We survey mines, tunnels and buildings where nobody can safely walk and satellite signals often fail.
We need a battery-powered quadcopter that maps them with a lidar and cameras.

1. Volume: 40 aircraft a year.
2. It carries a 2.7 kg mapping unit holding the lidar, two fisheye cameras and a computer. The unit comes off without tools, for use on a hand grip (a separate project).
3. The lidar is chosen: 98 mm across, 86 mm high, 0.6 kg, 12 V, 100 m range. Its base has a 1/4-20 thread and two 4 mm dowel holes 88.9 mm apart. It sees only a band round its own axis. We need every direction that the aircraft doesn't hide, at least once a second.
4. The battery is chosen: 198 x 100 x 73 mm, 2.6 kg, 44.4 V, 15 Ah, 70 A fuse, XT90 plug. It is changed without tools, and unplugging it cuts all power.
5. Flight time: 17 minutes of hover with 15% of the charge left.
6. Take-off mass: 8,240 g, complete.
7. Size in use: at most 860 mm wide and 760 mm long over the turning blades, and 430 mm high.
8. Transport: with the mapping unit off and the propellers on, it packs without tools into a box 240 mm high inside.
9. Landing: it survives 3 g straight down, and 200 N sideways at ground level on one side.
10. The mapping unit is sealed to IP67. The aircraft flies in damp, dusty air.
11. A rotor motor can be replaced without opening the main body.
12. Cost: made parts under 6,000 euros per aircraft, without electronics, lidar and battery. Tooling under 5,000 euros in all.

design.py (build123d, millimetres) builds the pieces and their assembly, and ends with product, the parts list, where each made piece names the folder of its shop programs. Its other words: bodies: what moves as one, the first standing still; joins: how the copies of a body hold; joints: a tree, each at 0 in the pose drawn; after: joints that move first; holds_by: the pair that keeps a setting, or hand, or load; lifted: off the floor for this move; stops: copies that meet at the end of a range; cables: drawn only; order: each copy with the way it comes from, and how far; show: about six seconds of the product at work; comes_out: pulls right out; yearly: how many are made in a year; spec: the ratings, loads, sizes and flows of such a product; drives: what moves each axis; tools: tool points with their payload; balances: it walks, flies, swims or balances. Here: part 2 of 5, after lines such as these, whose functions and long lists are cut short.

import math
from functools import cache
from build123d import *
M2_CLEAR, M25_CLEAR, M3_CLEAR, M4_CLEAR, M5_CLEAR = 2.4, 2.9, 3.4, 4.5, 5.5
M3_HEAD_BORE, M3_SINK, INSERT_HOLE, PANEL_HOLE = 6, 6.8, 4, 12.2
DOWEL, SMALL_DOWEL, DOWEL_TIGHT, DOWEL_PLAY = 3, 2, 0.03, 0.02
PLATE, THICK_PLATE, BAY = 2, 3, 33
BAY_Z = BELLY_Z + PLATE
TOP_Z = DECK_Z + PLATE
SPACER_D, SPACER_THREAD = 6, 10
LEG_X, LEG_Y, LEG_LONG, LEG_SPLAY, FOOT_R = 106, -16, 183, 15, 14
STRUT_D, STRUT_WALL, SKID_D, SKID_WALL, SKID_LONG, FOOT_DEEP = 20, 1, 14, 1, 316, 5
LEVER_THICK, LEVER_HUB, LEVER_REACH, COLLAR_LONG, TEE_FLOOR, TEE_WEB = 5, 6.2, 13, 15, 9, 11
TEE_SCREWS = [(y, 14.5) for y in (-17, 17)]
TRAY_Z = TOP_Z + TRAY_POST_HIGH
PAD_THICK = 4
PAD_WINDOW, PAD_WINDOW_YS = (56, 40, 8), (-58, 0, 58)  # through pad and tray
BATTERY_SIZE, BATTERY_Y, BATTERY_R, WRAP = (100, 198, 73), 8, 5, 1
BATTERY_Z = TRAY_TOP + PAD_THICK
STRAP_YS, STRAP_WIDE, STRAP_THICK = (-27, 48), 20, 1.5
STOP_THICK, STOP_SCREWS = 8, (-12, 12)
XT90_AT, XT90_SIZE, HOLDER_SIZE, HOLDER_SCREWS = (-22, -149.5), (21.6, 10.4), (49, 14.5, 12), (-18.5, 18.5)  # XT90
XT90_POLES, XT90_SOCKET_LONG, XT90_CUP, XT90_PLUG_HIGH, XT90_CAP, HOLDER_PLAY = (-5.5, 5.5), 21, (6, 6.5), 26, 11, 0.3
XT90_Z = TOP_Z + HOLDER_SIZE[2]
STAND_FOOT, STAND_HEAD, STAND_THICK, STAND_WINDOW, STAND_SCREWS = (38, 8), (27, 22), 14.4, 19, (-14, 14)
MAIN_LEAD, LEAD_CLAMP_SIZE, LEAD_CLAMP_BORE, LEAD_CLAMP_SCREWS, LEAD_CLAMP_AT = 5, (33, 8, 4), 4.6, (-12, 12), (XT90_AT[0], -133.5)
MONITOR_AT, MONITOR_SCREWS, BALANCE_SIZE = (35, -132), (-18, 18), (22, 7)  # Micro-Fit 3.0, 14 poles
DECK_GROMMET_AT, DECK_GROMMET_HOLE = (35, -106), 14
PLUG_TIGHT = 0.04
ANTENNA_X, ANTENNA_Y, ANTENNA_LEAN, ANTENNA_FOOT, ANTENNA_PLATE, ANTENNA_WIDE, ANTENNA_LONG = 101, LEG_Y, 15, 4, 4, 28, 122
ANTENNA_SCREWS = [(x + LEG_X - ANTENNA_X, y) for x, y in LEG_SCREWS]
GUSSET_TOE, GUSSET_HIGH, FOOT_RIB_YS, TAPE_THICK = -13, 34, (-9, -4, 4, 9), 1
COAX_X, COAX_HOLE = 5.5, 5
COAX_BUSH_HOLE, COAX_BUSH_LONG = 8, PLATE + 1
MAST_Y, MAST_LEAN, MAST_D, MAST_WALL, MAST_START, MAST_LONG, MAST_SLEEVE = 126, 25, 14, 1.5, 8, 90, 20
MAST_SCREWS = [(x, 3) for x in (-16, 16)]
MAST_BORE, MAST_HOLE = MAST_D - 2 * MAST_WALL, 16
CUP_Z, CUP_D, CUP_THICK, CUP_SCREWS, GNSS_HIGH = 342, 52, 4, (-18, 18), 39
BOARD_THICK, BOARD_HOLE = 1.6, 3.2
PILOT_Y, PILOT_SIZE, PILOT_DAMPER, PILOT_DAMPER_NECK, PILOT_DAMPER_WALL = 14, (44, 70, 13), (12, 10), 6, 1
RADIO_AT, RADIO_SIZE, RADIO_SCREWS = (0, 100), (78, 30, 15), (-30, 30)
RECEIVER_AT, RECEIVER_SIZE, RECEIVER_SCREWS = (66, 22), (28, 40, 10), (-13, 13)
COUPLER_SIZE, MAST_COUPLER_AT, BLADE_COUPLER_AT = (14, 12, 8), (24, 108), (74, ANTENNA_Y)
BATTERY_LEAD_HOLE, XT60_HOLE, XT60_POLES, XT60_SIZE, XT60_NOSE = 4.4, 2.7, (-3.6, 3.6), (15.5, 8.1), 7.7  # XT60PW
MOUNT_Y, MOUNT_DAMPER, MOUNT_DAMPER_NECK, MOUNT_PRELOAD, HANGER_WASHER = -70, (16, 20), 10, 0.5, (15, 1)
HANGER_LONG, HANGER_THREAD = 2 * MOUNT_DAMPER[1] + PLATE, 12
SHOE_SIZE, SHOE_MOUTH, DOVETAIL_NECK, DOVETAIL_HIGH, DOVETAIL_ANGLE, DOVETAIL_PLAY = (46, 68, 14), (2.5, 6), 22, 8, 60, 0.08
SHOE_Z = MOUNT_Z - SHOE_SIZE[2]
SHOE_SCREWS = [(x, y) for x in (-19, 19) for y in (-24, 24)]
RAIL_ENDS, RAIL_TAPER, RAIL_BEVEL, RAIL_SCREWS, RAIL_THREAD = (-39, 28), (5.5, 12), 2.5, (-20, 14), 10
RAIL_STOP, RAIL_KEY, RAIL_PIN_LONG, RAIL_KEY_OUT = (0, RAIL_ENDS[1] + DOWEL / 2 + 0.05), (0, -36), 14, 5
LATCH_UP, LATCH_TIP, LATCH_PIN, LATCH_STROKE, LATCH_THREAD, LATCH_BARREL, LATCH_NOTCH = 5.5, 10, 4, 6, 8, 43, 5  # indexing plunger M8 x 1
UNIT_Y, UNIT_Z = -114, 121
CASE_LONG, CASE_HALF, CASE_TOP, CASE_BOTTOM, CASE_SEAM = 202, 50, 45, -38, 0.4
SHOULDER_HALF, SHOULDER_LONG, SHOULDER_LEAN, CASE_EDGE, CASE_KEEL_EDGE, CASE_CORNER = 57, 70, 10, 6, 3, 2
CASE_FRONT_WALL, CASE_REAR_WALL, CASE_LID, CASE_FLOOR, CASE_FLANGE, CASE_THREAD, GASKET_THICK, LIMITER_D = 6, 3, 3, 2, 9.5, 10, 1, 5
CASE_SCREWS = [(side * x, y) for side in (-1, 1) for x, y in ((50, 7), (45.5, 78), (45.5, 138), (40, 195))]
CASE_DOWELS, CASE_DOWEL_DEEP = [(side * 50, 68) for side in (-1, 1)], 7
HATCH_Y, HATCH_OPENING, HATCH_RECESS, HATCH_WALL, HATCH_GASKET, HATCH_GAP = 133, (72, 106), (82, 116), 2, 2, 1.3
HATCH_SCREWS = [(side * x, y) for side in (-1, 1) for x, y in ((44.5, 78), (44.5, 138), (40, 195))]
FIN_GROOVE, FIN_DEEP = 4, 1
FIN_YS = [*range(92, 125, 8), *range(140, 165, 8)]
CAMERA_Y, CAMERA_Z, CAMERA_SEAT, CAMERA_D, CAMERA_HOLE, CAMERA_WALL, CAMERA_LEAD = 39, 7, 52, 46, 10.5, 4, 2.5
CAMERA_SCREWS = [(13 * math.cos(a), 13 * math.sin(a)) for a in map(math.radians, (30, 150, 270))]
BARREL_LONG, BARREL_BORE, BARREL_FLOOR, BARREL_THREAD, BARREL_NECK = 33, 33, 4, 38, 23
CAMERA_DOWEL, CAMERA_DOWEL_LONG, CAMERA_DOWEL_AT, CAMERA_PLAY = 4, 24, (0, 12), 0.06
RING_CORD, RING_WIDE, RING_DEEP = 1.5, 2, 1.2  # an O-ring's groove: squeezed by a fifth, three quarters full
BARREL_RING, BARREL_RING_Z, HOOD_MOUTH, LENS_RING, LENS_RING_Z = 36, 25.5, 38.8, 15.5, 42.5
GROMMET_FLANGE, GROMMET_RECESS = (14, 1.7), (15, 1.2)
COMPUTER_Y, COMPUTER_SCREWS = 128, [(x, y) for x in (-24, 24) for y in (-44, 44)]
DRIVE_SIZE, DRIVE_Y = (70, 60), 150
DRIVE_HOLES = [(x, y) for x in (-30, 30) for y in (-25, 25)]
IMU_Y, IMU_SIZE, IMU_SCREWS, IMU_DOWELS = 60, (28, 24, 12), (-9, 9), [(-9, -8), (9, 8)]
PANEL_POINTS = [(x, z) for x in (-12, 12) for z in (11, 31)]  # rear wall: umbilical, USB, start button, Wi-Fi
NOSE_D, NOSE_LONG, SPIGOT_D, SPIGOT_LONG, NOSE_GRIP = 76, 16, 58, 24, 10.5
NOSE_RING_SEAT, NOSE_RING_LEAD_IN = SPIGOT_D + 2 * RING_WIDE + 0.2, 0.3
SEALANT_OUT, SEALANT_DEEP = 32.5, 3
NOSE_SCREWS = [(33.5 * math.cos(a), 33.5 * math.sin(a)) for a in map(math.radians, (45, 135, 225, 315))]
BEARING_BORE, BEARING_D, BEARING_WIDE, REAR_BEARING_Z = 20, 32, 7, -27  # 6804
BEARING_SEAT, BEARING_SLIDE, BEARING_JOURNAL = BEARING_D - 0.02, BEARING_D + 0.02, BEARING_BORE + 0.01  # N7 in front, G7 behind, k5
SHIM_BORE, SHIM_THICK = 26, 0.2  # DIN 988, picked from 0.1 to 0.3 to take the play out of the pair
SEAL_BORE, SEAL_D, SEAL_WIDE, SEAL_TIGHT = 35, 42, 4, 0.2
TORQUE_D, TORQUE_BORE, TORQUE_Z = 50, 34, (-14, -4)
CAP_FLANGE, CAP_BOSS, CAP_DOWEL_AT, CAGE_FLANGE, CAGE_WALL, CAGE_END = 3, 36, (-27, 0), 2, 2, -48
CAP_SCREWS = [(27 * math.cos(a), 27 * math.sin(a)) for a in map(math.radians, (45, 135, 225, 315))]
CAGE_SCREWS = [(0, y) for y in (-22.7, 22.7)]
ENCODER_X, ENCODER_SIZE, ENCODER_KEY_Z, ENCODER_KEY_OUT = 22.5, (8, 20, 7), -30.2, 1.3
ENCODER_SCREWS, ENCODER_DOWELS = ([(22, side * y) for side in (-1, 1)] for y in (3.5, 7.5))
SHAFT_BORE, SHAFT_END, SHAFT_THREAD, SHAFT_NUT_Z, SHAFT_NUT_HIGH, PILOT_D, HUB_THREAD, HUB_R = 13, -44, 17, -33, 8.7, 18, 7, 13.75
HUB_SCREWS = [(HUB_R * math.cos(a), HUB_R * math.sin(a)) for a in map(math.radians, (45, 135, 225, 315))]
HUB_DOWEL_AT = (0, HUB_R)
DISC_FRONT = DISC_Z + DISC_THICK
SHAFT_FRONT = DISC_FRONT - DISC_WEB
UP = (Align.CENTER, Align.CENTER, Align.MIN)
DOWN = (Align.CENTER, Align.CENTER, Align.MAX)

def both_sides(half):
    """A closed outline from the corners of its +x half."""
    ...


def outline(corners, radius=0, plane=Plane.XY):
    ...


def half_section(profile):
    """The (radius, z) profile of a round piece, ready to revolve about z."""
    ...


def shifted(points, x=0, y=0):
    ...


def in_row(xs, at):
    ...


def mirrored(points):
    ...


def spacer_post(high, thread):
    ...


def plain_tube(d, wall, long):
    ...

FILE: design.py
def make_tee():
    """One slit through both webs lets two screws pinch the strut and the skid."""
    with BuildPart() as tee:
        Cylinder(SKID_D / 2 + 2.6, 52, rotation=(90, 0, 0))
        chamfer(tee.edges().filter_by(GeomType.CIRCLE), 1)
        revolve(half_section([(0, 0), (8.5, 0), (12.5, 10), (12.5, 35), (11.5, 37), (0, 37)]), Axis.Z)
        extrude(outline(both_sides([(23.5, 4), (23.5, 16), (11, 31)]), 3, Plane.YZ), TEE_WEB / 2, both=True)
        Cylinder(SKID_D / 2, 60, rotation=(90, 0, 0), mode=Mode.SUBTRACT)
        revolve(half_section([(0, TEE_FLOOR), (STRUT_D / 2, TEE_FLOOR), (STRUT_D / 2, 36.5), (STRUT_D / 2 + 0.5, 37), (0, 37)]), Axis.Z, mode=Mode.SUBTRACT)
        Box(1.2, 60, 40, align=UP, mode=Mode.SUBTRACT)
        with Locations(*[Location((0, y, z), (0, 90, 0)) for y, z in TEE_SCREWS]):
            Hole(M3_CLEAR / 2)
    return tee.part


FOOT_GRIP, FOOT_GROOVE = 0.3, (12.7, -5.5, -2.5)


def make_foot():
    """A rubber ball with a blunt cone and a shallow groove, pushed onto the skid."""
    r, (root, z0, z1) = (SKID_D - FOOT_GRIP) / 2, FOOT_GROOVE
    with BuildPart() as foot:
        Sphere(FOOT_R)
        revolve(half_section([(0, -10.5), (16, -10.5), (16, 1), (7.5, 11), (0, 11)]), Axis.Z, mode=Mode.INTERSECT)
        revolve(half_section([(0, FOOT_DEEP), (r, FOOT_DEEP), (r, -9.9), (r + 0.6, -10.5), (0, -10.5)]), Axis.Z, mode=Mode.SUBTRACT)
        revolve(half_section([(root - 0.4, z0), (FOOT_R, z0), (FOOT_R, z1), (root + 0.4, z1)]), Axis.Z, mode=Mode.SUBTRACT)
    return foot.part


# ---------------------------------------------------------------- Battery and plugs

PAD_SIZE = (90, 184)


def pad_outline():
    with BuildSketch() as sketch:
        RectangleRounded(*PAD_SIZE, 8)
        with Locations(*[(0, y) for y in PAD_WINDOW_YS]):
            RectangleRounded(*PAD_WINDOW, mode=Mode.SUBTRACT)
    return sketch.sketch


def make_battery_pad():
    with BuildPart() as pad:
        extrude(pad_outline(), PAD_THICK)
    return pad.part


def battery_block(inset):
    wide, long, high = BATTERY_SIZE
    with BuildPart() as block:
        with Locations((0, 0, inset)):
            Box(wide - 2 * inset, long - 2 * inset, high - 2 * inset, align=UP)
        fillet(block.edges().filter_by(Axis.Y), BATTERY_R - inset)
        fillet(block.faces().filter_by(Axis.Y).edges(), 2.5 - inset)
    return block.part


def make_battery_cells():
    return battery_block(WRAP)


WRAP_FOOT, WRAP_WAIST, WRAP_SHOULDER, WRAP_CROWN, WRAP_CORNER = (37, 9), (43, 34), (44, 63), (0, 68), 7


def make_battery_wrap():
    """Shrink sleeve, with an arched opening at each end."""
    with BuildPart() as wrap:
        add(battery_block(0))
        add(battery_block(WRAP), mode=Mode.SUBTRACT)
        with BuildSketch(Plane.XZ) as opening:
            with BuildLine():
                for side in (-1, 1):
                    ThreePointArc(*[(side * x, z) for x, z in (WRAP_FOOT, WRAP_WAIST, WRAP_SHOULDER)])
                ThreePointArc(*both_sides([WRAP_SHOULDER, WRAP_CROWN]))
                Line(*both_sides([WRAP_FOOT]))
            make_face()
            fillet(opening.vertices(), WRAP_CORNER)
        extrude(amount=BATTERY_SIZE[1], both=True, mode=Mode.SUBTRACT)
    return wrap.part


def strap_loop(out):
    """The strap's path round battery and tray, grown by out; z = 0 under the tray."""
    half, high = BATTERY_SIZE[0] / 2 + out, BATTERY_Z + BATTERY_SIZE[2] - TRAY_Z + out
    with BuildSketch(Plane.XZ) as sketch:
        Polygon(*both_sides([(half, -out), (half, high)]), align=None)
        fillet(sketch.vertices().group_by(Axis.Y)[-1], BATTERY_R + out)
        fillet(sketch.vertices().group_by(Axis.Y)[0], 1 + out)
    return sketch.sketch


BUCKLE_X, BUCKLE_Z = -BATTERY_SIZE[0] / 2 - STRAP_THICK - 2, 24


def make_strap():
    with BuildPart() as strap:
        extrude(strap_loop(STRAP_THICK), STRAP_WIDE / 2, both=True)
        extrude(strap_loop(0), STRAP_WIDE, both=True, mode=Mode.SUBTRACT)
        # The sewn eye round the buckle's lower bar
        with Locations((BUCKLE_X + 0.5, 0, BUCKLE_Z - 4)):
            Box(4, STRAP_WIDE - 2, 5)
        with Locations((BUCKLE_X + 1, 0, BUCKLE_Z - 4)):
            Box(2, STRAP_WIDE, 2, mode=Mode.SUBTRACT)
    return strap.part


def make_strap_tail():
    """The hook tape that laps over the top."""
    with BuildPart() as tail:
        extrude(strap_loop(STRAP_THICK + 1), STRAP_WIDE / 2 - 1, both=True)
        extrude(strap_loop(STRAP_THICK), STRAP_WIDE, both=True, mode=Mode.SUBTRACT)
        with Locations((17, 0, 56)):
            Box(100, 40, 40, align=UP, mode=Mode.INTERSECT)
    return tail.part


def make_strap_buckle():
    with BuildPart() as buckle:
        with BuildSketch(Plane.YZ.offset(BUCKLE_X)):
            with Locations((0, BUCKLE_Z)):
                RectangleRounded(STRAP_WIDE + 4, 10, 3)
                RectangleRounded(STRAP_WIDE, 6, 1, mode=Mode.SUBTRACT)
        extrude(amount=2)
    return buckle.part


STOP_HALF, STOP_BAR, STOP_HIGH, STOP_POST, STOP_PITCH = 29, 8.5, 24, 8, 20


def make_battery_stop():
    """A bar with three posts."""
    with BuildPart() as stop:
        with BuildSketch(Plane.XZ) as comb:
            Rectangle(2 * STOP_HALF, STOP_BAR, align=UP[1:])
            with GridLocations(STOP_PITCH, 1, 3, 1):
                Rectangle(STOP_POST, STOP_HIGH, align=UP[1:])
            fillet(comb.vertices(), 1.5)
        extrude(amount=STOP_THICK / 2, both=True)
        with Locations(*[(x, 0) for x in STOP_SCREWS]):
            Hole(INSERT_HOLE / 2, 6)
    return stop.part


def xt_outline(size, grow=0):
    """The section of an XT plug, keyed by two cut corners."""
    a, b = size[0] / 2 + grow, size[1] / 2 + grow
    cut = size[1] / 4
    return outline([(-a, -b), (a - cut, -b), (a, cut - b), (a, b - cut), (a - cut, b), (-a, b)], 0.6)


def make_plug_holder():
    """A collar that comes down over the socket with the deck, and braces it."""
    long, wide, high = HOLDER_SIZE
    with BuildPart() as holder:
        with BuildSketch():
            RectangleRounded(long, wide, 3)
        extrude(amount=high)
        chamfer(holder.edges().group_by(Axis.Z)[-1], 0.6)
        extrude(outline([(-wide / 2 - 3, 0), (1 - wide / 2, 0), (1 - wide / 2, high - 1), (-wide / 2, high - 1)], plane=Plane.YZ), 6.5, both=True)
        extrude(xt_outline(XT90_SIZE, HOLDER_PLAY), high, mode=Mode.SUBTRACT)
        loft([xt_outline(XT90_SIZE, HOLDER_PLAY + 0.6), Pos(0, 0, 1.5) * xt_outline(XT90_SIZE, HOLDER_PLAY)], mode=Mode.SUBTRACT)
        with Locations(*[(x, 0, high) for x in HOLDER_SCREWS]):
            CounterBoreHole(M3_CLEAR / 2, INSERT_HOLE / 2, 4.5)
    return holder.part


STAND_SEAT, STAND_HIGH = XT90_Z - XT90_SOCKET_LONG - BAY_Z, BAY - 0.5


def make_socket_stand():
    """Carries the battery's socket on the bottom plate, so that the main leads never move."""
    side = [(STAND_FOOT[0] / 2, 0), (STAND_FOOT[0] / 2, STAND_FOOT[1]), (STAND_HEAD[0] / 2, STAND_HEAD[1]), (STAND_HEAD[0] / 2, STAND_HIGH)]
    with BuildPart() as stand:
        with BuildSketch():
            RectangleRounded(STAND_FOOT[0], STAND_THICK, 4)
        extrude(amount=STAND_HIGH)
        extrude(outline(both_sides(side), plane=Plane.XZ), STAND_THICK, both=True, mode=Mode.INTERSECT)
        Box(STAND_WINDOW, STAND_THICK, STAND_SEAT, align=UP, mode=Mode.SUBTRACT)
        extrude(Pos(0, 0, STAND_SEAT) * xt_outline(XT90_SIZE, 0.1), STAND_HIGH, mode=Mode.SUBTRACT)
        with Locations(*in_row(STAND_SCREWS, (0, 0))):
            Hole(INSERT_HOLE / 2, 7)
    return stand.part


def make_lead_clamp():
    """Two of these meet round the main leads and squeeze their jackets by 0.4 mm.."""
    long, wide, high = LEAD_CLAMP_SIZE
    r = LEAD_CLAMP_BORE / 2
    with BuildPart() as clamp:
        with BuildSketch():
            RectangleRounded(long, wide, 2)
        extrude(amount=high)
        groove = revolve(half_section([(0, -wide / 2), (r + 0.5, -wide / 2), (r, 1.5 - wide / 2), (r, wide / 2 - 1.5), (r + 0.5, wide / 2), (0, wide / 2)]), Axis.Z, mode=Mode.PRIVATE)
        with Locations(*[Location((x, 0, high), (90, 0, 0)) for x in XT90_POLES]):
            add(groove, mode=Mode.SUBTRACT)
        with Locations(*in_row(LEAD_CLAMP_SCREWS, (0, 0))):
            Hole(M3_CLEAR / 2)
    return clamp.part


def make_power_socket():
    """z = 0 is the mating face; the two solder cups look down, each in its shrink sleeve."""
    d, long = XT90_CUP
    with BuildPart() as socket:
        extrude(xt_outline(XT90_SIZE), -XT90_SOCKET_LONG)
        extrude(xt_outline(XT90_SIZE, -1), -11, mode=Mode.SUBTRACT)
        with Locations(*[(x, 0, -XT90_SOCKET_LONG) for x in XT90_POLES]):
            Cylinder(d / 2, long, align=DOWN)
    return socket.part


def make_power_plug():
    with BuildPart() as plug:
        extrude(xt_outline(XT90_SIZE), XT90_PLUG_HIGH - XT90_CAP)
        with BuildSketch(Plane.XY.offset(XT90_PLUG_HIGH)):
            RectangleRounded(XT90_SIZE[0] + 1.4, XT90_SIZE[1] + 1.4, 2)
        extrude(amount=-XT90_CAP)
        chamfer(plug.edges().group_by(Axis.Z)[-1], 1)
        extrude(xt_outline(XT90_SIZE, PLUG_TIGHT / 2 - 1), -10.5)
        with Locations(*[(0, side * XT90_SIZE[1] / 2, z) for side in (-1, 1) for z in (10, 12.5)]):
            Box(14, 0.8, 1.2, mode=Mode.SUBTRACT)
    return plug.part


XT60_BACK, XT60_SHROUD, XT60_PLUG_LONG = 10, 0.85, 22


def xt60_outline(grow):
    return Rot(0, 0, 180) * xt_outline(XT60_SIZE, grow)


def make_arm_socket():
    """z = 0 is the mating face."""
    with BuildPart() as socket:
        Box(*XT60_SIZE, XT60_BACK, align=DOWN)
        extrude(xt60_outline(-XT60_SHROUD), XT60_NOSE)
        with Locations(*[Location((x, -XT60_SIZE[1] / 2, -XT60_NOSE), (90, 0, 0)) for x in XT60_POLES]):
            Cylinder(XT60_HOLE / 2 - 0.05, BOARD_THICK + 1, align=UP)
    return socket.part


def make_arm_plug():
    with BuildPart() as plug:
        extrude(xt60_outline(0), XT60_PLUG_LONG)
        extrude(xt60_outline(-XT60_SHROUD - PLUG_TIGHT / 2), XT60_NOSE + 0.3, mode=Mode.SUBTRACT)
    return plug.part


MONITOR_PORT = (0, 8, -4.5, 90)


def make_cell_monitor():
    """Hangs under the tray, z = 0; its socket looks up through it, and its lead is plugged in behind."""
    with BuildPart() as monitor:
        with BuildSketch():
            RectangleRounded(44, 16, 2)
        extrude(amount=-9)
        Box(*BALANCE_SIZE, 3, align=UP)
        with Locations((0, 0, 3)):
            Box(BALANCE_SIZE[0] - 2, BALANCE_SIZE[1] - 2, 6, align=DOWN, mode=Mode.SUBTRACT)
        with Locations(port(*MONITOR_PORT)):
            Box(*PLUG_SIZE[:2], PLUG_DEEP, align=DOWN, mode=Mode.SUBTRACT)
        with Locations(*[(x, 0) for x in MONITOR_SCREWS]):
            Hole(1.5, 6)
    return monitor.part


def make_balance_plug():
    with BuildPart() as plug:
        Box(*BALANCE_SIZE, 11, align=UP)
        chamfer(plug.edges().group_by(Axis.Z)[-1], 1)
        Box(BALANCE_SIZE[0] - 2 + PLUG_TIGHT, BALANCE_SIZE[1] - 2 + PLUG_TIGHT, 5.5, align=DOWN)
    return plug.part


# ---------------------------------------------------------------- Antennas

def make_antenna_holder():
    lean, half = Rot(0, ANTENNA_LEAN, 0), ANTENNA_WIDE / 2
    with BuildPart() as holder:
        with BuildSketch(Plane(lean * Plane.YZ.location)) as blade:
            Rectangle(ANTENNA_WIDE, ANTENNA_LONG, align=(Align.CENTER, Align.MIN))
            fillet(blade.vertices().group_by(Axis.Y)[-1], 4)
        extrude(amount=ANTENNA_PLATE / 2, both=True)
        split(bisect_by=Plane.XY.offset(1))
        top = (GUSSET_HIGH * math.tan(math.radians(ANTENNA_LEAN)) - ANTENNA_PLATE / 2, GUSSET_HIGH)
        extrude(outline([(GUSSET_TOE, ANTENNA_FOOT), (0, ANTENNA_FOOT), top], plane=Plane.XZ), half, both=True)
        with BuildSketch():
            with Locations((3.5, 0)):
                RectangleRounded(33, 40, 5)
        extrude(amount=ANTENNA_FOOT)
        for y in FOOT_RIB_YS:
            extrude(outline([(2, ANTENNA_FOOT), (14, ANTENNA_FOOT), (2, ANTENNA_FOOT + 4)], plane=Plane.XZ.offset(y)), 0.75, both=True)
        with Locations(*ANTENNA_SCREWS[:2]):
            Hole(M3_HEAD_BORE / 2 + 0.2, ANTENNA_FOOT / 2)  # over the deck's screws
        with Locations(*ANTENNA_SCREWS[2:]):
            Hole(M3_CLEAR / 2, ANTENNA_FOOT)
        with Locations((COAX_X, 0)):
            Cylinder(COAX_BUSH_HOLE / 2 - 0.25, COAX_BUSH_LONG, align=DOWN)  # a bush keeps the lead off the deck's edge
            Hole(COAX_HOLE / 2, ANTENNA_FOOT)
    return holder.part


BLADE_ANTENNA_SIZE, BLADE_ANTENNA_START = (5, 27, 110), 10


def tape_outline():
    with BuildSketch() as sketch:
        RectangleRounded(*BLADE_ANTENNA_SIZE[1:], 4)
    return sketch.sketch


def make_antenna_tape():
    with BuildPart() as tape:
        extrude(tape_outline(), TAPE_THICK)
    return tape.part


def make_blade_antenna():
    with BuildPart() as antenna:
        Box(*BLADE_ANTENNA_SIZE, align=(Align.MIN, Align.CENTER, Align.MIN))
        fillet(antenna.edges().filter_by(Axis.X), 4)
        chamfer(antenna.faces().sort_by(Axis.X)[-1].edges(), 1.5)
    return antenna.part


MAST_AXIS = Rot(-MAST_LEAN, 0, 0)


def make_mast_foot():
    """Its spigot lines the deck's hole, and its bore passes the plugs of the antenna's leads.."""
    with BuildPart() as foot:
        with Locations(MAST_AXIS * Pos(0, 0, -6)):
            Cylinder(MAST_SLEEVE / 2, 40, align=UP)
        split(bisect_by=Plane.XY)
        with BuildSketch():
            with Locations((0, 2)):
                RectangleRounded(42, 26, 6)
        extrude(amount=5)
        Cylinder(MAST_HOLE / 2 - 0.15, PLATE, align=DOWN)
        with Locations(MAST_AXIS * Pos(0, 0, MAST_START)):
            Cylinder(MAST_D / 2 + 0.1, 40, align=UP, mode=Mode.SUBTRACT)
            Hole(MAST_BORE / 2)
        with Locations(*MAST_SCREWS):
            Hole(INSERT_HOLE / 2, 6)
    return foot.part


def make_mast():
    return plain_tube(MAST_D, MAST_WALL, MAST_LONG)


MAST_SHORT = (CUP_Z + CUP_THICK - TOP_Z) / math.cos(math.radians(MAST_LEAN)) - MAST_START - MAST_LONG


def make_antenna_cup():
    """z = 0 is the antenna's seat, where the mast's axis meets it."""
    with BuildPart() as cup:
        with Locations(MAST_AXIS * Pos(0, 0, 6)):
            Cylinder(MAST_SLEEVE / 2, 36, align=DOWN)
        split(bisect_by=Plane.XY.offset(-1), keep=Keep.BOTTOM)
        revolve(half_section([(0, -CUP_THICK), (CUP_D / 2 - 1, -CUP_THICK), (CUP_D / 2, 1 - CUP_THICK), (CUP_D / 2, 1), (24.3, 1), (24.3, 0), (0, 0)]), Axis.Z)
        with Locations(MAST_AXIS * Pos(0, 0, -MAST_SHORT)):
            Cylinder(MAST_D / 2 + 0.1, 40, align=DOWN, mode=Mode.SUBTRACT)
            Hole(MAST_BORE / 2)
        with Locations(*[(x, 0) for x in CUP_SCREWS]):
            Hole(M3_CLEAR / 2)
    return cup.part


def make_satellite_antenna():
    with BuildPart() as antenna:
        revolve(half_section([(0, 0), (24, 0), (24, 5), (22.8, 6.5), (21, GNSS_HIGH), (0, GNSS_HIGH)]), Axis.Z)
        fillet(antenna.edges().group_by(Axis.Z)[-1].filter_by(GeomType.CIRCLE), 3)
        with Locations(*[(x, 0) for x in CUP_SCREWS]):
            Hole(1.5, 6)
    return antenna.part


# ---------------------------------------------------------------- Cased electronics

PLUG_SIZE, PLUG_DEEP = (9, 4, 8), 4
JACK_D, JACK_DEEP, JACK_TIGHT, COAX_PLUG_D, COAX_PLUG_OUT = 2.4, 3, 0.01, 3.6, 7  # MMCX
# Sockets: x, y, z and the direction that each looks in, in degrees from +x
PILOT_PORTS = [*[(x, -35, 7, -90) for x in (-13, 0, 13)], *[(side * 22, y, 7, 90 - side * 90) for side in (-1, 1) for y in (-12, 12)], *[(x, 35, 7, 90) for x in (-15, -5, 5, 15)]]
RADIO_PORTS = [(x, -15, 8, -90) for x in (-28, -17, 18)]
RECEIVER_PORTS = [(0, -20, 6, -90)]
RADIO_JACKS, RECEIVER_JACKS = [(side * RADIO_SIZE[0] / 2, 0, 8, 90 - side * 90) for side in (-1, 1)], [(0, RECEIVER_SIZE[1] / 2, 5, 90)]
COUPLER_PORTS = [(side * COUPLER_SIZE[0] / 2, 0, COUPLER_SIZE[2] / 2, 90 - side * 90) for side in (-1, 1)]
IMU_PORT = (0, IMU_SIZE[1] / 2, 8, 90)


def port(x, y, z, angle):
    """A socket's mouth, with z looking out of it."""
    return Location((x, y, z), (0, 0, angle + 90)) * Rot(90, 0, 0)


def cased_unit(size, ports=(), screws=(), jacks=()):
    with BuildPart() as unit:
        with BuildSketch():
            RectangleRounded(size[0], size[1], 2.5)
        extrude(amount=size[2])
        chamfer(unit.edges().group_by(Axis.Z)[-1], 1)
        if ports:
            with Locations(*[port(*p) for p in ports]):
                Box(PLUG_SIZE[0], PLUG_SIZE[1], PLUG_DEEP, align=DOWN, mode=Mode.SUBTRACT)
        if jacks:
            with Locations(*[port(*p) for p in jacks]):
                Hole(JACK_D / 2, JACK_DEEP)
        if screws:
            with Locations(*screws):
                Hole(1.5, 5)
    return unit.part


def make_autopilot():
    return cased_unit(PILOT_SIZE, PILOT_PORTS)


def make_radio():
    return cased_unit(RADIO_SIZE, RADIO_PORTS, in_row(RADIO_SCREWS, (0, 0)), RADIO_JACKS)


def make_satellite_receiver():
    return cased_unit(RECEIVER_SIZE, RECEIVER_PORTS, [(0, y) for y in RECEIVER_SCREWS], RECEIVER_JACKS)


def make_signal_coupler():
    return cased_unit(COUPLER_SIZE, COUPLER_PORTS)


def make_coax_coupler():
    return cased_unit(COUPLER_SIZE, jacks=COUPLER_PORTS)


def make_coax_plug():
    with BuildPart() as plug:
        Cylinder(COAX_PLUG_D / 2, COAX_PLUG_OUT, align=UP)
        Cylinder((JACK_D + JACK_TIGHT) / 2, JACK_DEEP - 0.3, align=DOWN)
    return plug.part


def make_inertial_sensor():
    with BuildPart() as sensor:
        add(cased_unit(IMU_SIZE, [IMU_PORT], in_row(IMU_SCREWS, (0, 0))))
        with Locations(*IMU_DOWELS):
            Hole((DOWEL + DOWEL_PLAY) / 2, 5)
    return sensor.part


def make_signal_plug():
    with BuildPart() as plug:
        with Locations((0, 0, -PLUG_DEEP)):
            Box(PLUG_SIZE[0] + PLUG_TIGHT, PLUG_SIZE[1] + PLUG_TIGHT, PLUG_SIZE[2], align=UP)
        with Locations((0, PLUG_SIZE[1] / 2, 1)):
            Box(4, 2, 3, align=UP)
    return plug.part


def make_autopilot_damper():
    """A hollow ball that buttons into a plate at each end; four give 4 N/mm, or 40 Hz under the flight controller."""
    (d, high), neck, wall = PILOT_DAMPER, PILOT_DAMPER_NECK / 2, PILOT_DAMPER_WALL
    button = [(neck + 1, 0), (neck, 0), (neck, -PLATE), (neck + 1, -PLATE), (neck, -PLATE - 1.2), (neck / 2, -PLATE - 1.2), (neck / 2, wall), (neck + 0.4, wall)]
    other = [(r, high - z) for r, z in button]
    with BuildPart() as rubber:
        with BuildSketch(Plane.XZ):
            with BuildLine():
                Polyline(*button)
                ThreePointArc(button[-1], (d / 2 - wall, high / 2), other[-1])
                Polyline(*other[::-1])
                ThreePointArc(other[0], (d / 2, high / 2), button[0])
            make_face()
        revolve(axis=Axis.Z)
    return rubber.part


def grommet(hole):
    r = hole / 2
    with BuildPart() as ring:
        revolve(half_section([(r - 1.5, -1.2), (r + 0.3, -1.2), (r + 1, 0), (r, 0), (r, PLATE), (r + 1, PLATE), (r + 0.3, PLATE + 1.2), (r - 1.5, PLATE + 1.2)]), Axis.Z)
    return ring.part


def make_deck_grommet():
    """Its bore passes the cell monitor's plug."""
    return grommet(DECK_GROMMET_HOLE)


UMBILICAL_D, GLAND_THREAD, GLAND_HIGH = 6, 8, 22


def make_gland():
    with BuildPart() as gland:
        revolve(half_section([(0, -GLAND_THREAD), (6, -GLAND_THREAD), (6, 5.5), (8.35, 5.5), (8.35, 16.5), (6, GLAND_HIGH), (0, GLAND_HIGH)]), Axis.Z)
        extrude(key_socket(15, 0), 3.5)
        Hole(UMBILICAL_D / 2)
    return gland.part


def hexagon_nut(d, flats, high):
    with BuildPart() as nut:
        extrude(key_socket(flats, 0), high)
        Hole(d / 2)
    return nut.part


def make_gland_nut():
    return hexagon_nut(12, 18, 6)


# ---------------------------------------------------------------- Payload mount

# Each hanger runs through two rubber sleeves, one on each side of the bottom plate. The unit's weight presses the upper one,
# and the washer over it is wider than the plate's hole.

def make_payload_damper():
    """z = 0 lies on the bottom plate, with the spigot in its hole."""
    r, high, neck, bore = MOUNT_DAMPER[0] / 2, MOUNT_DAMPER[1] + MOUNT_PRELOAD, MOUNT_DAMPER_NECK / 2, SPACER_D / 2
    with BuildPart() as rubber:
        with BuildSketch(Plane.XZ):
            with BuildLine():
                Polyline((r, 1), (r, 0), (neck, 0), (neck, 0.1 - PLATE / 2), (bore, 0.1 - PLATE / 2), (bore, high), (r - 0.5, high), (r - 0.5, high - 1))
                ThreePointArc((r - 0.5, high - 1), (r - 1.5, high / 2), (r, 1))
            make_face()
        revolve(axis=Axis.Z)
    return rubber.part


def make_hanger():
    return spacer_post(HANGER_LONG, HANGER_THREAD)


def make_hanger_washer():
    return ring(3.2, HANGER_WASHER[0], 0, HANGER_WASHER[1])


DOVETAIL_SLOPE = 1 / math.tan(math.radians(DOVETAIL_ANGLE))
GROOVE_WIDEST = DOVETAIL_NECK / 2 + DOVETAIL_HIGH * DOVETAIL_SLOPE
RAIL_NECK_Z = SHOE_Z - UNIT_Z - CASE_TOP
RAIL_HIGH = RAIL_NECK_Z + DOVETAIL_HIGH - 0.1
RAIL_HALF = (DOVETAIL_NECK - DOVETAIL_PLAY) / 2
RAIL_WIDEST = RAIL_HALF + (RAIL_HIGH - 1 - RAIL_NECK_Z) * DOVETAIL_SLOPE

# The groove's side at its roof: the mouth is flared, and runs out past the shoe
GROOVE_SIDE = [(GROOVE_WIDEST + 3 * SHOE_MOUTH[0], -SHOE_SIZE[1] / 2 - 2 * SHOE_MOUTH[1]), (GROOVE_WIDEST, SHOE_MOUTH[1] - SHOE_SIZE[1] / 2), (GROOVE_WIDEST, SHOE_SIZE[1] / 2 + 12)]
LATCH_SEAT_X = LATCH_TIP + LATCH_STROKE - 4


def make_payload_shoe():
    with BuildPart() as shoe:
        with BuildSketch():
            RectangleRounded(*SHOE_SIZE[:2], 3)
        extrude(amount=SHOE_SIZE[2])
        extrude(outline(both_sides(GROOVE_SIDE), plane=Plane.XY.offset(DOVETAIL_HIGH)), DOVETAIL_HIGH, dir=(0, 0, -1), taper=90 - DOVETAIL_ANGLE, mode=Mode.SUBTRACT)
        with Locations(*SHOE_SCREWS):
            Hole(1.5)
        with Locations(RAIL_STOP):
            Hole((DOWEL - DOWEL_TIGHT) / 2)
        with Locations(Location((LATCH_SEAT_X, 0, LATCH_UP), (0, 90, 0))):
            Cylinder(LATCH_THREAD / 2, SHOE_SIZE[0], align=UP, mode=Mode.SUBTRACT)
    return shoe.part


def rail_outline():
    """The rear end is tapered: it finds the shoe's mouth and pushes the latch aside."""
    (front, rear), (side, long) = RAIL_ENDS, RAIL_TAPER
    return outline(both_sides([(RAIL_WIDEST, front), (RAIL_WIDEST, rear - long), (RAIL_WIDEST - side, rear)]))


NOTCH_AT, NOTCH_FLOOR = (LATCH_TIP - 0.5, (LATCH_PIN - LATCH_NOTCH) / 2 + 0.1), RAIL_NECK_Z + LATCH_UP - LATCH_PIN / 2 - 1


def make_payload_rail():
    """A pin stands out of its front end, so that it enters one way only."""
    rear = RAIL_ENDS[1]
    with BuildPart() as rail:
        extrude(rail_outline(), RAIL_HIGH, dir=(0, 0, 1))
        section = both_sides([(RAIL_HALF, 0), (RAIL_HALF, RAIL_NECK_Z), (RAIL_WIDEST, RAIL_HIGH - 1), (RAIL_WIDEST, RAIL_HIGH)])
        extrude(outline(section, plane=Plane.XZ), 50, both=True, mode=Mode.INTERSECT)
        extrude(outline([(rear, RAIL_HIGH - RAIL_BEVEL), (rear, RAIL_HIGH), (rear - RAIL_BEVEL, RAIL_HIGH)], plane=Plane.YZ), 20, both=True, mode=Mode.SUBTRACT)
        with Locations(*[(0, y) for y in RAIL_SCREWS]):
            Hole(2, RAIL_THREAD)
        with Locations(RAIL_KEY):
            Hole((DOWEL - DOWEL_TIGHT) / 2)
        with BuildSketch(Plane.XY.offset(NOTCH_FLOOR)):
            with Locations((NOTCH_AT[0] + 5, NOTCH_AT[1])):
                SlotCenterToCenter(10, LATCH_NOTCH)
        extrude(amount=RAIL_HIGH, mode=Mode.SUBTRACT)
    return rail.part


LATCH_NOSE = LATCH_TIP + LATCH_STROKE - SHOE_SIZE[0] / 2


def make_latch_body():
    """z = 0 is the shoe's side; the long barrel carries the knob out past the case."""
    with BuildPart() as body:
        add(ring(LATCH_PIN + 0.06, LATCH_THREAD, LATCH_NOSE, LATCH_BARREL))
        extrude(key_socket(10, 0), 4)
        Hole(LATCH_PIN / 2 + 0.03)
    return body.part


def make_latch_pin():
    r, tip, z = LATCH_PIN / 2, LATCH_NOSE - LATCH_STROKE, LATCH_BARREL
    with BuildPart() as pin:
        revolve(half_section([(0, tip), (r - 0.5, tip), (r, tip + 0.5), (r, z), (5, z), (5, z + 7), (9, z + 10), (9, z + 14), (7, z + 16), (0, z + 16)]), Axis.Z)
    return pin.part


# ---------------------------------------------------------------- Mapping unit

LEAN = math.tan(math.radians(SHOULDER_LEAN))
SHOULDER_WIDEST = SHOULDER_HALF + (CASE_TOP - CASE_EDGE) * LEAN


def case_outline(shoulder):
    """Wide shoulders for the cameras, then a narrower body with cut corners."""
    with BuildSketch() as sketch:
        Polygon(*both_sides([(shoulder, 0), (shoulder, SHOULDER_LONG - shoulder + CASE_HALF + 10), (CASE_HALF, SHOULDER_LONG + 10),
                             (CASE_HALF, CASE_LONG - 8), (CASE_HALF - 8, CASE_LONG)]), align=None)
        fillet([v for v in sketch.vertices() if v.Y > SHOULDER_LONG + 9], 12)
    return sketch.sketch


def case_room():
    """The pocket in both halves; it steps in round the screws."""
    side = CAMERA_SEAT - CAMERA_WALL
    return outline(both_sides([(43, CASE_FRONT_WALL), (side, 15), (side, 62), (41, 70), (41, 86), (47, 94), (47, 122), (41, 130), (41, 146), (47, 154), (47, 180), (29, CASE_LONG - CASE_REAR_WALL)]), 6.5)


def gasket_outline():
    with BuildSketch() as sketch:
        add(case_outline(SHOULDER_HALF))
        add(case_room(), mode=Mode.SUBTRACT)
        Rectangle(SPIGOT_D, 4 * CASE_FRONT_WALL, mode=Mode.SUBTRACT)
        Rectangle(2 * SEALANT_OUT, 2 * SEALANT_DEEP, mode=Mode.SUBTRACT)
        with Locations(*mirrored([(CAMERA_SEAT + 10, CAMERA_Y)])):
            Rectangle(20, CAMERA_D - 1, mode=Mode.SUBTRACT)
        with Locations(*CASE_SCREWS):
            Circle(LIMITER_D / 2 + 0.1, mode=Mode.SUBTRACT)
        with Locations(*CASE_DOWELS):
            Circle(DOWEL / 2 + 0.1, mode=Mode.SUBTRACT)
        with Locations(*mirrored([(SHOULDER_HALF, 0)])):
            RegularPolygon(CASE_CORNER, 4, mode=Mode.SUBTRACT)
    return sketch.sketch


def make_case_gasket():
    with BuildPart() as gasket:
        extrude(gasket_outline(), GASKET_THICK)
    return gasket.part


def make_seam_sealant():
    """Fills the seam from the gasket's end to the floor of the seat for the nose's O-ring, and is struck off flush.."""
    bore, seat = SPIGOT_D / 2 + 0.05, NOSE_RING_SEAT / 2
    with BuildPart() as sealant:
        extrude(outline([(bore, RING_DEEP), (seat, RING_DEEP), (seat, 0), (SEALANT_OUT, 0), (SEALANT_OUT, SEALANT_DEEP), (bore, SEALANT_DEEP)]), CASE_SEAM, both=True)
    return sealant.part


def make_gasket_limiter():
    """Stops the case screws when the gasket is squeezed by a fifth."""
    return ring(3.2, LIMITER_D, -CASE_SEAM, CASE_SEAM)


def camera_seat(side):
    return Plane((side * CAMERA_SEAT, CAMERA_Y, CAMERA_Z), x_dir=(0, side, 0), z_dir=(side, 0, 0)).location


def case_half(z0, z1, room_z0, room_z1):
    keel = SHOULDER_HALF + (CASE_BOTTOM + CASE_KEEL_EDGE) * LEAN
    section = both_sides([(keel - CASE_KEEL_EDGE, CASE_BOTTOM), (keel, CASE_BOTTOM + CASE_KEEL_EDGE), (SHOULDER_WIDEST, CASE_TOP - CASE_EDGE), (SHOULDER_WIDEST - CASE_EDGE, CASE_TOP)])
    with BuildPart() as case:
        with BuildSketch(Plane.XY.offset(z0)):
            add(case_outline(SHOULDER_WIDEST + 1))
        extrude(amount=z1 - z0)
        extrude(outline(section, plane=Plane.XZ), 2 * CASE_LONG, both=True, mode=Mode.INTERSECT)
        for side in (-1, 1):
            with Locations(Location((side * SHOULDER_HALF, 0, 0), (0, side * SHOULDER_LEAN, 45))):
                Box(CASE_CORNER * math.sqrt(2), CASE_CORNER * math.sqrt(2), 100, mode=Mode.SUBTRACT)
        with BuildSketch(Plane.XY.offset(room_z0)):
            add(case_room())
        extrude(amount=room_z1 - room_z0, mode=Mode.SUBTRACT)
        with Locations(Plane.XZ):
            Hole(SPIGOT_D / 2 + 0.05, CASE_FRONT_WALL + 1)
            # The nose's flange presses its O-ring onto the floor of this seat, so that the ring passes no edge
            Hole(NOSE_RING_SEAT / 2, RING_DEEP)
            Cone(NOSE_RING_SEAT / 2, NOSE_RING_SEAT / 2 + NOSE_RING_LEAD_IN, NOSE_RING_LEAD_IN, align=DOWN, mode=Mode.SUBTRACT)
            with Locations(*NOSE_SCREWS):
                Hole(1.5, CASE_FRONT_WALL + 1)
        with Locations(camera_seat(-1), camera_seat(1)):
            Cylinder(CAMERA_D / 2 + 0.1, 20, align=UP, mode=Mode.SUBTRACT)
            Hole(CAMERA_HOLE / 2, CAMERA_WALL + 1)
            with Locations(*CAMERA_SCREWS):
                Hole(1.25, CAMERA_WALL + 1)
    return case.part


def hatch_window(size):
    """The opening in the floor, or an outline that runs round it."""
    with BuildSketch() as sketch:
        with Locations((0, HATCH_Y)):
            RectangleRounded(*size, 6.5 + (size[0] - HATCH_OPENING[0]) / 2)
    return sketch.sketch


IMU_POINTS, IMU_PINS = in_row(IMU_SCREWS, (0, IMU_Y)), shifted(IMU_DOWELS, y=IMU_Y)


def make_lower_case():
    with BuildPart() as case:
        add(case_half(CASE_BOTTOM, -CASE_SEAM, CASE_BOTTOM + CASE_FLOOR, 0))
        extrude(Plane.XY.offset(CASE_BOTTOM) * hatch_window(HATCH_OPENING), CASE_FLOOR, mode=Mode.SUBTRACT)
        with Locations(*[(x, y, -CASE_SEAM) for x, y in CASE_SCREWS], *[(x, y, CASE_BOTTOM) for x, y in HATCH_SCREWS]):
            Hole(1.5, CASE_THREAD)
        with Locations(*[(x, y, -CASE_SEAM) for x, y in CASE_DOWELS], *[(x, y, CASE_BOTTOM) for x, y in IMU_PINS]):
            Hole((DOWEL - DOWEL_TIGHT) / 2, CASE_DOWEL_DEEP)
        with Locations(*[(x, y, CASE_BOTTOM) for x, y in IMU_POINTS]):
            Hole(M3_CLEAR / 2, CASE_FLOOR + 1)
    return case.part


HATCH_THICK, DRIVE_POSTS = HATCH_WALL + HATCH_GAP, shifted(DRIVE_HOLES, y=DRIVE_Y)


def hatch_outline():
    return outline(both_sides([(47.5, 73), (47.5, 194), (41.5, 200)]), 3)


def make_hatch():
    """Carries the drive board, and opens the way to every plug, the computer and its drive while the sensors stay in place.."""
    with BuildPart() as hatch:
        extrude(hatch_outline(), HATCH_THICK, dir=(0, 0, 1))
        extrude(Plane.XY.offset(HATCH_WALL) * hatch_window(HATCH_RECESS), HATCH_GAP, mode=Mode.SUBTRACT)
        with Locations(*HATCH_SCREWS, *DRIVE_POSTS):
            Hole(M3_CLEAR / 2)
    return hatch.part


def hatch_gasket_outline():
    with BuildSketch() as sketch:
        add(hatch_window([size - 0.4 for size in HATCH_RECESS]))
        add(hatch_window(HATCH_OPENING), mode=Mode.SUBTRACT)
    return sketch.sketch


def make_hatch_gasket():
    """The hatch's rim meets the case when the foam is squeezed by a third.."""
    with BuildPart() as gasket:
        extrude(hatch_gasket_outline(), HATCH_GASKET)
    return gasket.part


FIN_HALF = 37


def make_upper_case():
    with BuildPart() as case:
        add(case_half(CASE_SEAM, CASE_TOP, 0, CASE_TOP - CASE_LID))
        brow = [(-1, CASE_TOP - CASE_EDGE - 1), (CASE_EDGE + 1, CASE_TOP + 1), (-1, CASE_TOP + 1)]
        extrude(outline(brow, plane=Plane.YZ), 80, both=True, mode=Mode.SUBTRACT)
        with BuildSketch(Plane.XY.offset(CASE_TOP)):
            with Locations(*[(0, y) for y in FIN_YS]):
                SlotCenterToCenter(2 * FIN_HALF, FIN_GROOVE)
        extrude(amount=-FIN_DEEP, mode=Mode.SUBTRACT)
        with Locations(*[(x, y, CASE_TOP) for x, y in CASE_SCREWS]):
            CounterBoreHole(M3_CLEAR / 2, M3_HEAD_BORE / 2, CASE_TOP - CASE_FLANGE)
        for d, points in ((M3_CLEAR, shifted(COMPUTER_SCREWS, y=COMPUTER_Y)), (M4_CLEAR, [(0, MOUNT_Y - UNIT_Y + y) for y in RAIL_SCREWS])):
            with Locations(*[(x, y, CASE_TOP) for x, y in points]):
                Hole(d / 2, CASE_LID + 1)
        with Locations(*[(x, y, CASE_SEAM) for x, y in CASE_DOWELS]):
            Hole((DOWEL + DOWEL_PLAY) / 2, CASE_DOWEL_DEEP)
        with Locations(*[camera_seat(side) * Pos(*CAMERA_DOWEL_AT) for side in (-1, 1)]):
            Hole((CAMERA_DOWEL - DOWEL_TIGHT) / 2, CAMERA_WALL + 1)
        with Locations(*[Location((x, CASE_LONG, z), (90, 0, 0)) for x, z in PANEL_POINTS]):
            Hole(PANEL_HOLE / 2, CASE_REAR_WALL + 1)
    return case.part


# The O-ring's groove is also the thread's relief
BARREL_LAND, BARREL_GROOVE = HOOD_MOUTH / 2 - 0.05, (HOOD_MOUTH / 2 - RING_DEEP, BARREL_RING_Z - RING_WIDE / 2, BARREL_RING_Z + RING_WIDE / 2)
BARREL_OUTSIDE = [(CAMERA_D / 2 - 0.5, 0), (CAMERA_D / 2, 0.5), (CAMERA_D / 2, BARREL_NECK - 1), (CAMERA_D / 2 - 1, BARREL_NECK), (BARREL_LAND, BARREL_NECK),
                  (BARREL_LAND, BARREL_GROOVE[1]), (BARREL_THREAD / 2, BARREL_GROOVE[1]), (BARREL_THREAD / 2, BARREL_LONG - 0.7), (BARREL_THREAD / 2 - 0.7, BARREL_LONG)]
BARREL_INSIDE = [(BARREL_BORE / 2 + 0.4, BARREL_LONG), (BARREL_BORE / 2, BARREL_LONG - 0.4), (BARREL_BORE / 2, BARREL_FLOOR), (CAMERA_HOLE / 2, BARREL_FLOOR),
                 (CAMERA_HOLE / 2, GROMMET_RECESS[1]), (GROMMET_RECESS[0] / 2, GROMMET_RECESS[1]), (GROMMET_RECESS[0] / 2, 0)]


def make_camera_barrel():
    with BuildPart() as barrel:
        revolve(half_section(BARREL_OUTSIDE + BARREL_INSIDE), Axis.Z)
        add(ring(2 * BARREL_GROOVE[0], CAMERA_D, *BARREL_GROOVE[1:]), mode=Mode.SUBTRACT)
        with Locations(*CAMERA_SCREWS):
            Hole(M25_CLEAR / 2, BARREL_FLOOR)
        with Locations(CAMERA_DOWEL_AT):
            Hole((CAMERA_DOWEL - DOWEL_TIGHT) / 2, BARREL_FLOOR)
    return barrel.part


def make_camera_grommet():
    """Slit, to go round the lead behind its plug."""
    (d, thick), bore, stem = GROMMET_FLANGE, CAMERA_LEAD / 2, CAMERA_HOLE / 2 - 0.05
    with BuildPart() as seal:
        revolve(half_section([(bore, -CAMERA_WALL), (stem, -CAMERA_WALL), (stem, 0), (d / 2, 0), (d / 2, thick), (bore, thick)]), Axis.Z)
    return seal.part


HOOD_START, HOOD_THREAD_Z, HOOD_SEAT, HOOD_END, HOOD_D, LENS_D = BARREL_NECK + 0.5, BARREL_GROOVE[2] + 1, BARREL_LONG + 2, 45, 42, 16
HOOD_OUTSIDE = [(HOOD_D / 2 - 0.4, HOOD_START), (HOOD_D / 2, HOOD_START + 0.4), (HOOD_D / 2, 37), (LENS_D / 2 + 1.5, HOOD_END)]
HOOD_INSIDE = [(LENS_D / 2 + 0.1, HOOD_END), (LENS_D / 2 + 0.1, 40.5), (15, 37), (15, HOOD_SEAT), (BARREL_THREAD / 2 + 0.2, HOOD_SEAT),
               (BARREL_THREAD / 2 + 0.2, HOOD_SEAT - 2), (BARREL_THREAD / 2, HOOD_SEAT - 2), (BARREL_THREAD / 2, HOOD_THREAD_Z + 0.4), (HOOD_MOUTH / 2, HOOD_THREAD_Z),
               (HOOD_MOUTH / 2, HOOD_START + 1), (HOOD_MOUTH / 2 + 0.4, HOOD_START)]
LENS_GROOVE = (LENS_D / 2 + RING_DEEP, LENS_RING_Z - RING_WIDE / 2, LENS_RING_Z + RING_WIDE / 2)


def make_lens_hood():
    """Screws onto the barrel, M38 x 1, and clamps the camera's flange; one O-ring seals its mouth on the barrel, another its bore on the lens."""
    with BuildPart() as hood:
        revolve(half_section(HOOD_OUTSIDE + HOOD_INSIDE), Axis.Z)
        add(ring(LENS_D, 2 * LENS_GROOVE[0], *LENS_GROOVE[1:]), mode=Mode.SUBTRACT)
    return hood.part


CAMERA_BACK, CAMERA_BODY = 16, 31


def make_camera():
    """A dowel from the case's wall enters its back, sets the picture's roll and takes the hood's torque."""
    spigot = (BARREL_BORE - CAMERA_PLAY) / 2
    with BuildPart() as camera:
        with BuildSketch(Plane.XZ):
            with BuildLine():
                Polyline((0, HOOD_END + 1.5), (0, CAMERA_BACK), (CAMERA_BODY / 2, CAMERA_BACK), (CAMERA_BODY / 2, BARREL_LONG - 3), (spigot, BARREL_LONG - 3), (spigot, BARREL_LONG),
                         (18, BARREL_LONG), (18, HOOD_SEAT), (LENS_D / 2, HOOD_SEAT), (LENS_D / 2, HOOD_END - 1), (LENS_D / 2 - 0.3, HOOD_END - 0.3))
                RadiusArc((LENS_D / 2 - 0.3, HOOD_END - 0.3), (0, HOOD_END + 1.5), -17.5)
            make_face()
        revolve(axis=Axis.Z)
        with Locations((*CAMERA_DOWEL_AT, CAMERA_BACK)):
            Hole((CAMERA_DOWEL + DOWEL_PLAY) / 2, 5)
    return camera.part


COMPUTER_SIZE, CARRIER_SCREWS = (58, 98, 8), [(x, y) for x in (-24, 24) for y in (-27, 27)]


def make_computer():
    """The module on its heat spreader, which lies against the lid at z = 0.."""
    with BuildPart() as module:
        with BuildSketch():
            RectangleRounded(*COMPUTER_SIZE[:2], 3)
        extrude(amount=-COMPUTER_SIZE[2])
        with Locations((0, 0, -COMPUTER_SIZE[2])):
            Box(45, 70, 7, align=DOWN)
        with Locations(*[(x, y, -COMPUTER_SIZE[2]) for x, y in CARRIER_SCREWS]):
            Cylinder(3.2, 7, align=DOWN)
        with Locations(*COMPUTER_SCREWS, *[(x, y, -15) for x, y in CARRIER_SCREWS]):
            Hole(1.5, 6.5)
    return module.part


CARRIER_Z, CARRIER_PORT = -15 - BOARD_THICK, 5
CARRIER_PORTS = [Location((x, y, CARRIER_Z - CARRIER_PORT), (180, 0, 0)) for y in (-41, 41) for x in (-21, -7, 7, 21)]
STORE_Z, STORE_SCREW = CARRIER_Z - 2, (0, 18)
SUPPLY_AT, SUPPLY_SOCKET, SUPPLY_NOSE, SUPPLY_PLUG_OUT = (22, 12), (6.7, 9.7, 10), (4, 7, 7), 7  # Micro-Fit 3.0, 2 poles
SUPPLY_PORT = Location((*SUPPLY_AT, CARRIER_Z - SUPPLY_SOCKET[2]), (180, 0, 0))


def make_computer_carrier():
    with BuildPart() as carrier:
        with BuildSketch(Plane.XY.offset(CARRIER_Z)):
            RectangleRounded(*COMPUTER_SIZE[:2], 3)
        extrude(amount=BOARD_THICK)
        with Locations(*CARRIER_PORTS):
            Box(PLUG_SIZE[0] + 2.5, PLUG_SIZE[1] + 2.5, CARRIER_PORT, align=DOWN)
            Box(*PLUG_SIZE[:2], PLUG_DEEP, align=DOWN, mode=Mode.SUBTRACT)
        with Locations(SUPPLY_PORT):
            Box(*SUPPLY_SOCKET, align=DOWN)
            Box(*SUPPLY_NOSE, align=DOWN, mode=Mode.SUBTRACT)
        with Locations(*CARRIER_SCREWS):
            Hole(BOARD_HOLE / 2)
        # M.2 socket and its post
        with Locations((0, -21, CARRIER_Z)):
            Box(24, 6, 4, align=DOWN)
        with Locations((0, 0, STORE_Z)):
            Box(22, 42, 1, align=DOWN, mode=Mode.SUBTRACT)
        with Locations((*STORE_SCREW, STORE_Z)):
            Cylinder(2.5, 2, align=UP)
            Hole(1)
    return carrier.part


def make_supply_plug():
    wide, long, deep = SUPPLY_NOSE
    with BuildPart() as plug:
        Box(wide + PLUG_TIGHT, long + PLUG_TIGHT, deep - 0.3, align=DOWN)
        Box(wide + 1, long + 1, SUPPLY_PLUG_OUT, align=UP)
        with Locations((0, long / 2 + 1, 1)):
            Box(3, 3, SUPPLY_PLUG_OUT - 2, align=UP)
    return plug.part


def make_solid_state_drive():
    with BuildPart() as drive:
        Box(22, 42, 1, align=DOWN)  # M.2 2242
        with Locations((0, -8, -1), (0, 7, -1)):
            Box(16, 13, 1.4, align=DOWN)
        with Locations(STORE_SCREW):
            Hole(M2_CLEAR / 2)
    return drive.part


PANEL_THREAD, PANEL_DEEP, PANEL_NUT, UMBILICAL_TOP = 12, 10, 3, 49


def panel_part(outside):
    """A sealed part with an M12 x 1 shank."""
    with BuildPart() as part:
        extrude(key_socket(15, 0), 3)
        revolve(half_section([(0, -PANEL_DEEP), (PANEL_THREAD / 2, -PANEL_DEEP), (PANEL_THREAD / 2, 3), *outside]), Axis.Z)
    return part.part


def make_umbilical_socket():
    return panel_part([(PANEL_THREAD / 2, 11), (4, 11), (4, 4), (0, 4)])


def make_usb_socket():
    """With its cap on."""
    return panel_part([(7, 3), (7, 8), (6, 9), (0, 9)])


def make_start_button():
    return panel_part([(5.5, 4), (4.5, 4), (4.5, 5), (0, 5)])


def make_wi_fi_antenna():
    return panel_part([(4.5, 28), (3, 30), (0, 30)])


def make_panel_nut():
    return hexagon_nut(PANEL_THREAD, 15, PANEL_NUT)


def make_umbilical_plug():
    """A straight moulded M12 plug, 45 long."""
    with BuildPart() as plug:
        revolve(half_section([(0, 4), (3.9, 4), (3.9, 11), (6, 11), (6, 5), (7.5, 5), (7.5, 17), (7, 18), (7, 36), (4.2, UMBILICAL_TOP), (0, UMBILICAL_TOP)]), Axis.Z)
    return plug.part


# ---------------------------------------------------------------- Lidar drive

NOSE_OUTSIDE = [(SPIGOT_D / 2 - 0.8, -SPIGOT_LONG), (SPIGOT_D / 2, 0.8 - SPIGOT_LONG), (SPIGOT_D / 2, 0), (NOSE_D / 2 - 0.3, 0), (NOSE_D / 2, 0.3),
                (NOSE_D / 2, NOSE_LONG - 0.5), (NOSE_D / 2 - 0.5, NOSE_LONG)]
NOSE_FRONT_BORE = [(SEAL_D / 2 + 0.5, NOSE_LONG), (SEAL_D / 2, NOSE_LONG - 0.5), (SEAL_D / 2, NOSE_LONG - SEAL_WIDE), (18.5, NOSE_LONG - SEAL_WIDE), (18.5, 9), (14.5, 9)]
NOSE_REAR_BORE = [(TORQUE_D / 2 + 0.4, -SPIGOT_LONG), (TORQUE_D / 2, 0.4 - SPIGOT_LONG), (TORQUE_D / 2, TORQUE_Z[1]), (23.5, TORQUE_Z[1]), (23.5, 0),
                  (BEARING_D / 2 + 0.5, 0), (BEARING_SEAT / 2, 0.5), (BEARING_SEAT / 2, BEARING_WIDE), (14.5, BEARING_WIDE)]
CAP_THREAD, CAP_HOLE_DEEP = 7, 5.5


def make_nose():
    with BuildPart() as nose:
        revolve(half_section(NOSE_OUTSIDE + NOSE_FRONT_BORE + NOSE_REAR_BORE[::-1]), Axis.Z)
        with Locations(*[(x, y, NOSE_LONG) for x, y in NOSE_SCREWS]):
            CounterBoreHole(M3_CLEAR / 2, M3_HEAD_BORE / 2, NOSE_LONG - NOSE_GRIP, NOSE_LONG)
        with Locations(*[(x, y, -SPIGOT_LONG) for x, y in CAP_SCREWS]):
            Hole(1, CAP_THREAD)
        with Locations((*CAP_DOWEL_AT, -SPIGOT_LONG)):
            Hole((SMALL_DOWEL + DOWEL_PLAY) / 2, CAP_HOLE_DEEP)
    return nose.part


CAP_BACK = -SPIGOT_LONG - CAP_FLANGE
CAP_FRONT = REAR_BEARING_Z + BEARING_WIDE
CAP_LEAD_AT, CAP_LEAD_HOLE = (-21, 0), 5
CAP_OUTSIDE = [(CAP_BOSS / 2 - 0.5, REAR_BEARING_Z - 2), (CAP_BOSS / 2, REAR_BEARING_Z - 1.5), (CAP_BOSS / 2, CAP_BACK), (SPIGOT_D / 2 - 0.1, CAP_BACK), (SPIGOT_D / 2 - 0.1, -SPIGOT_LONG),
               (TORQUE_D / 2 - 0.02, -SPIGOT_LONG), (TORQUE_D / 2 - 0.02, CAP_FRONT - 0.5), (TORQUE_D / 2 - 0.5, CAP_FRONT)]
CAP_INSIDE = [(BEARING_D / 2 + 0.5, CAP_FRONT), (BEARING_SLIDE / 2, CAP_FRONT - 0.5), (BEARING_SLIDE / 2, REAR_BEARING_Z - SHIM_THICK), (14.5, REAR_BEARING_Z - SHIM_THICK), (14.5, REAR_BEARING_Z - 2)]


def make_bearing_cap():
    """Slides over the rear bearing, so that the shim can be changed."""
    with BuildPart() as cap:
        revolve(half_section(CAP_OUTSIDE + CAP_INSIDE), Axis.Z)
        with Locations(*CAP_SCREWS):
            Hole(M2_CLEAR / 2)
        with Locations(CAP_LEAD_AT):
            Hole(CAP_LEAD_HOLE / 2)
        with Locations(CAP_DOWEL_AT, *ENCODER_DOWELS):
            Hole((SMALL_DOWEL + DOWEL_PLAY) / 2)
        with Locations(*CAGE_SCREWS, *ENCODER_SCREWS):
            Hole(1)
    return cap.part


SHAFT_RELIEF, SHAFT_TIP = 1.6, DISC_FRONT + 3
SHAFT_OUTSIDE = [(SHAFT_THREAD / 2 - 0.7, SHAFT_END), (SHAFT_THREAD / 2, SHAFT_END + 0.7), (SHAFT_THREAD / 2, SHAFT_NUT_Z + 1 - SHAFT_RELIEF), (SHAFT_THREAD / 2 - 0.7, SHAFT_NUT_Z + 1 - SHAFT_RELIEF),
                 (SHAFT_THREAD / 2 - 0.7, SHAFT_NUT_Z + 1), (BEARING_BORE / 2 - 0.5, SHAFT_NUT_Z + 1), (BEARING_JOURNAL / 2, SHAFT_NUT_Z + 1.5), (BEARING_JOURNAL / 2, BEARING_WIDE),
                 (11.5, BEARING_WIDE), (11.5, 10), (SEAL_BORE / 2 - 0.6, 10), (SEAL_BORE / 2, 11), (SEAL_BORE / 2, SHAFT_FRONT - 2), (SEAL_BORE / 2 - 0.8, SHAFT_FRONT),
                 (PILOT_D / 2 - 0.02, SHAFT_FRONT), (PILOT_D / 2 - 0.02, SHAFT_TIP - 0.5), (PILOT_D / 2 - 0.5, SHAFT_TIP)]
SHAFT_MOUTH = [(SHAFT_BORE / 2 + 0.6, SHAFT_TIP), (SHAFT_BORE / 2, SHAFT_TIP - 1)]


def make_lidar_shaft():
    with BuildPart() as shaft:
        revolve(half_section([*SHAFT_OUTSIDE, *SHAFT_MOUTH, (SHAFT_BORE / 2, SHAFT_END)]), Axis.Z)
        with Locations(*[(x, y, SHAFT_FRONT) for x, y in HUB_SCREWS]):
            Hole(1.5, HUB_THREAD)
        with Locations((*HUB_DOWEL_AT, SHAFT_FRONT)):
            Hole((DOWEL - DOWEL_TIGHT) / 2, HUB_THREAD)
        with Locations(Location((0, 0, ENCODER_KEY_Z), (-90, 0, 0))):
            Cylinder((SMALL_DOWEL + DOWEL_PLAY) / 2, BEARING_BORE, align=UP, mode=Mode.SUBTRACT)
    return shaft.part
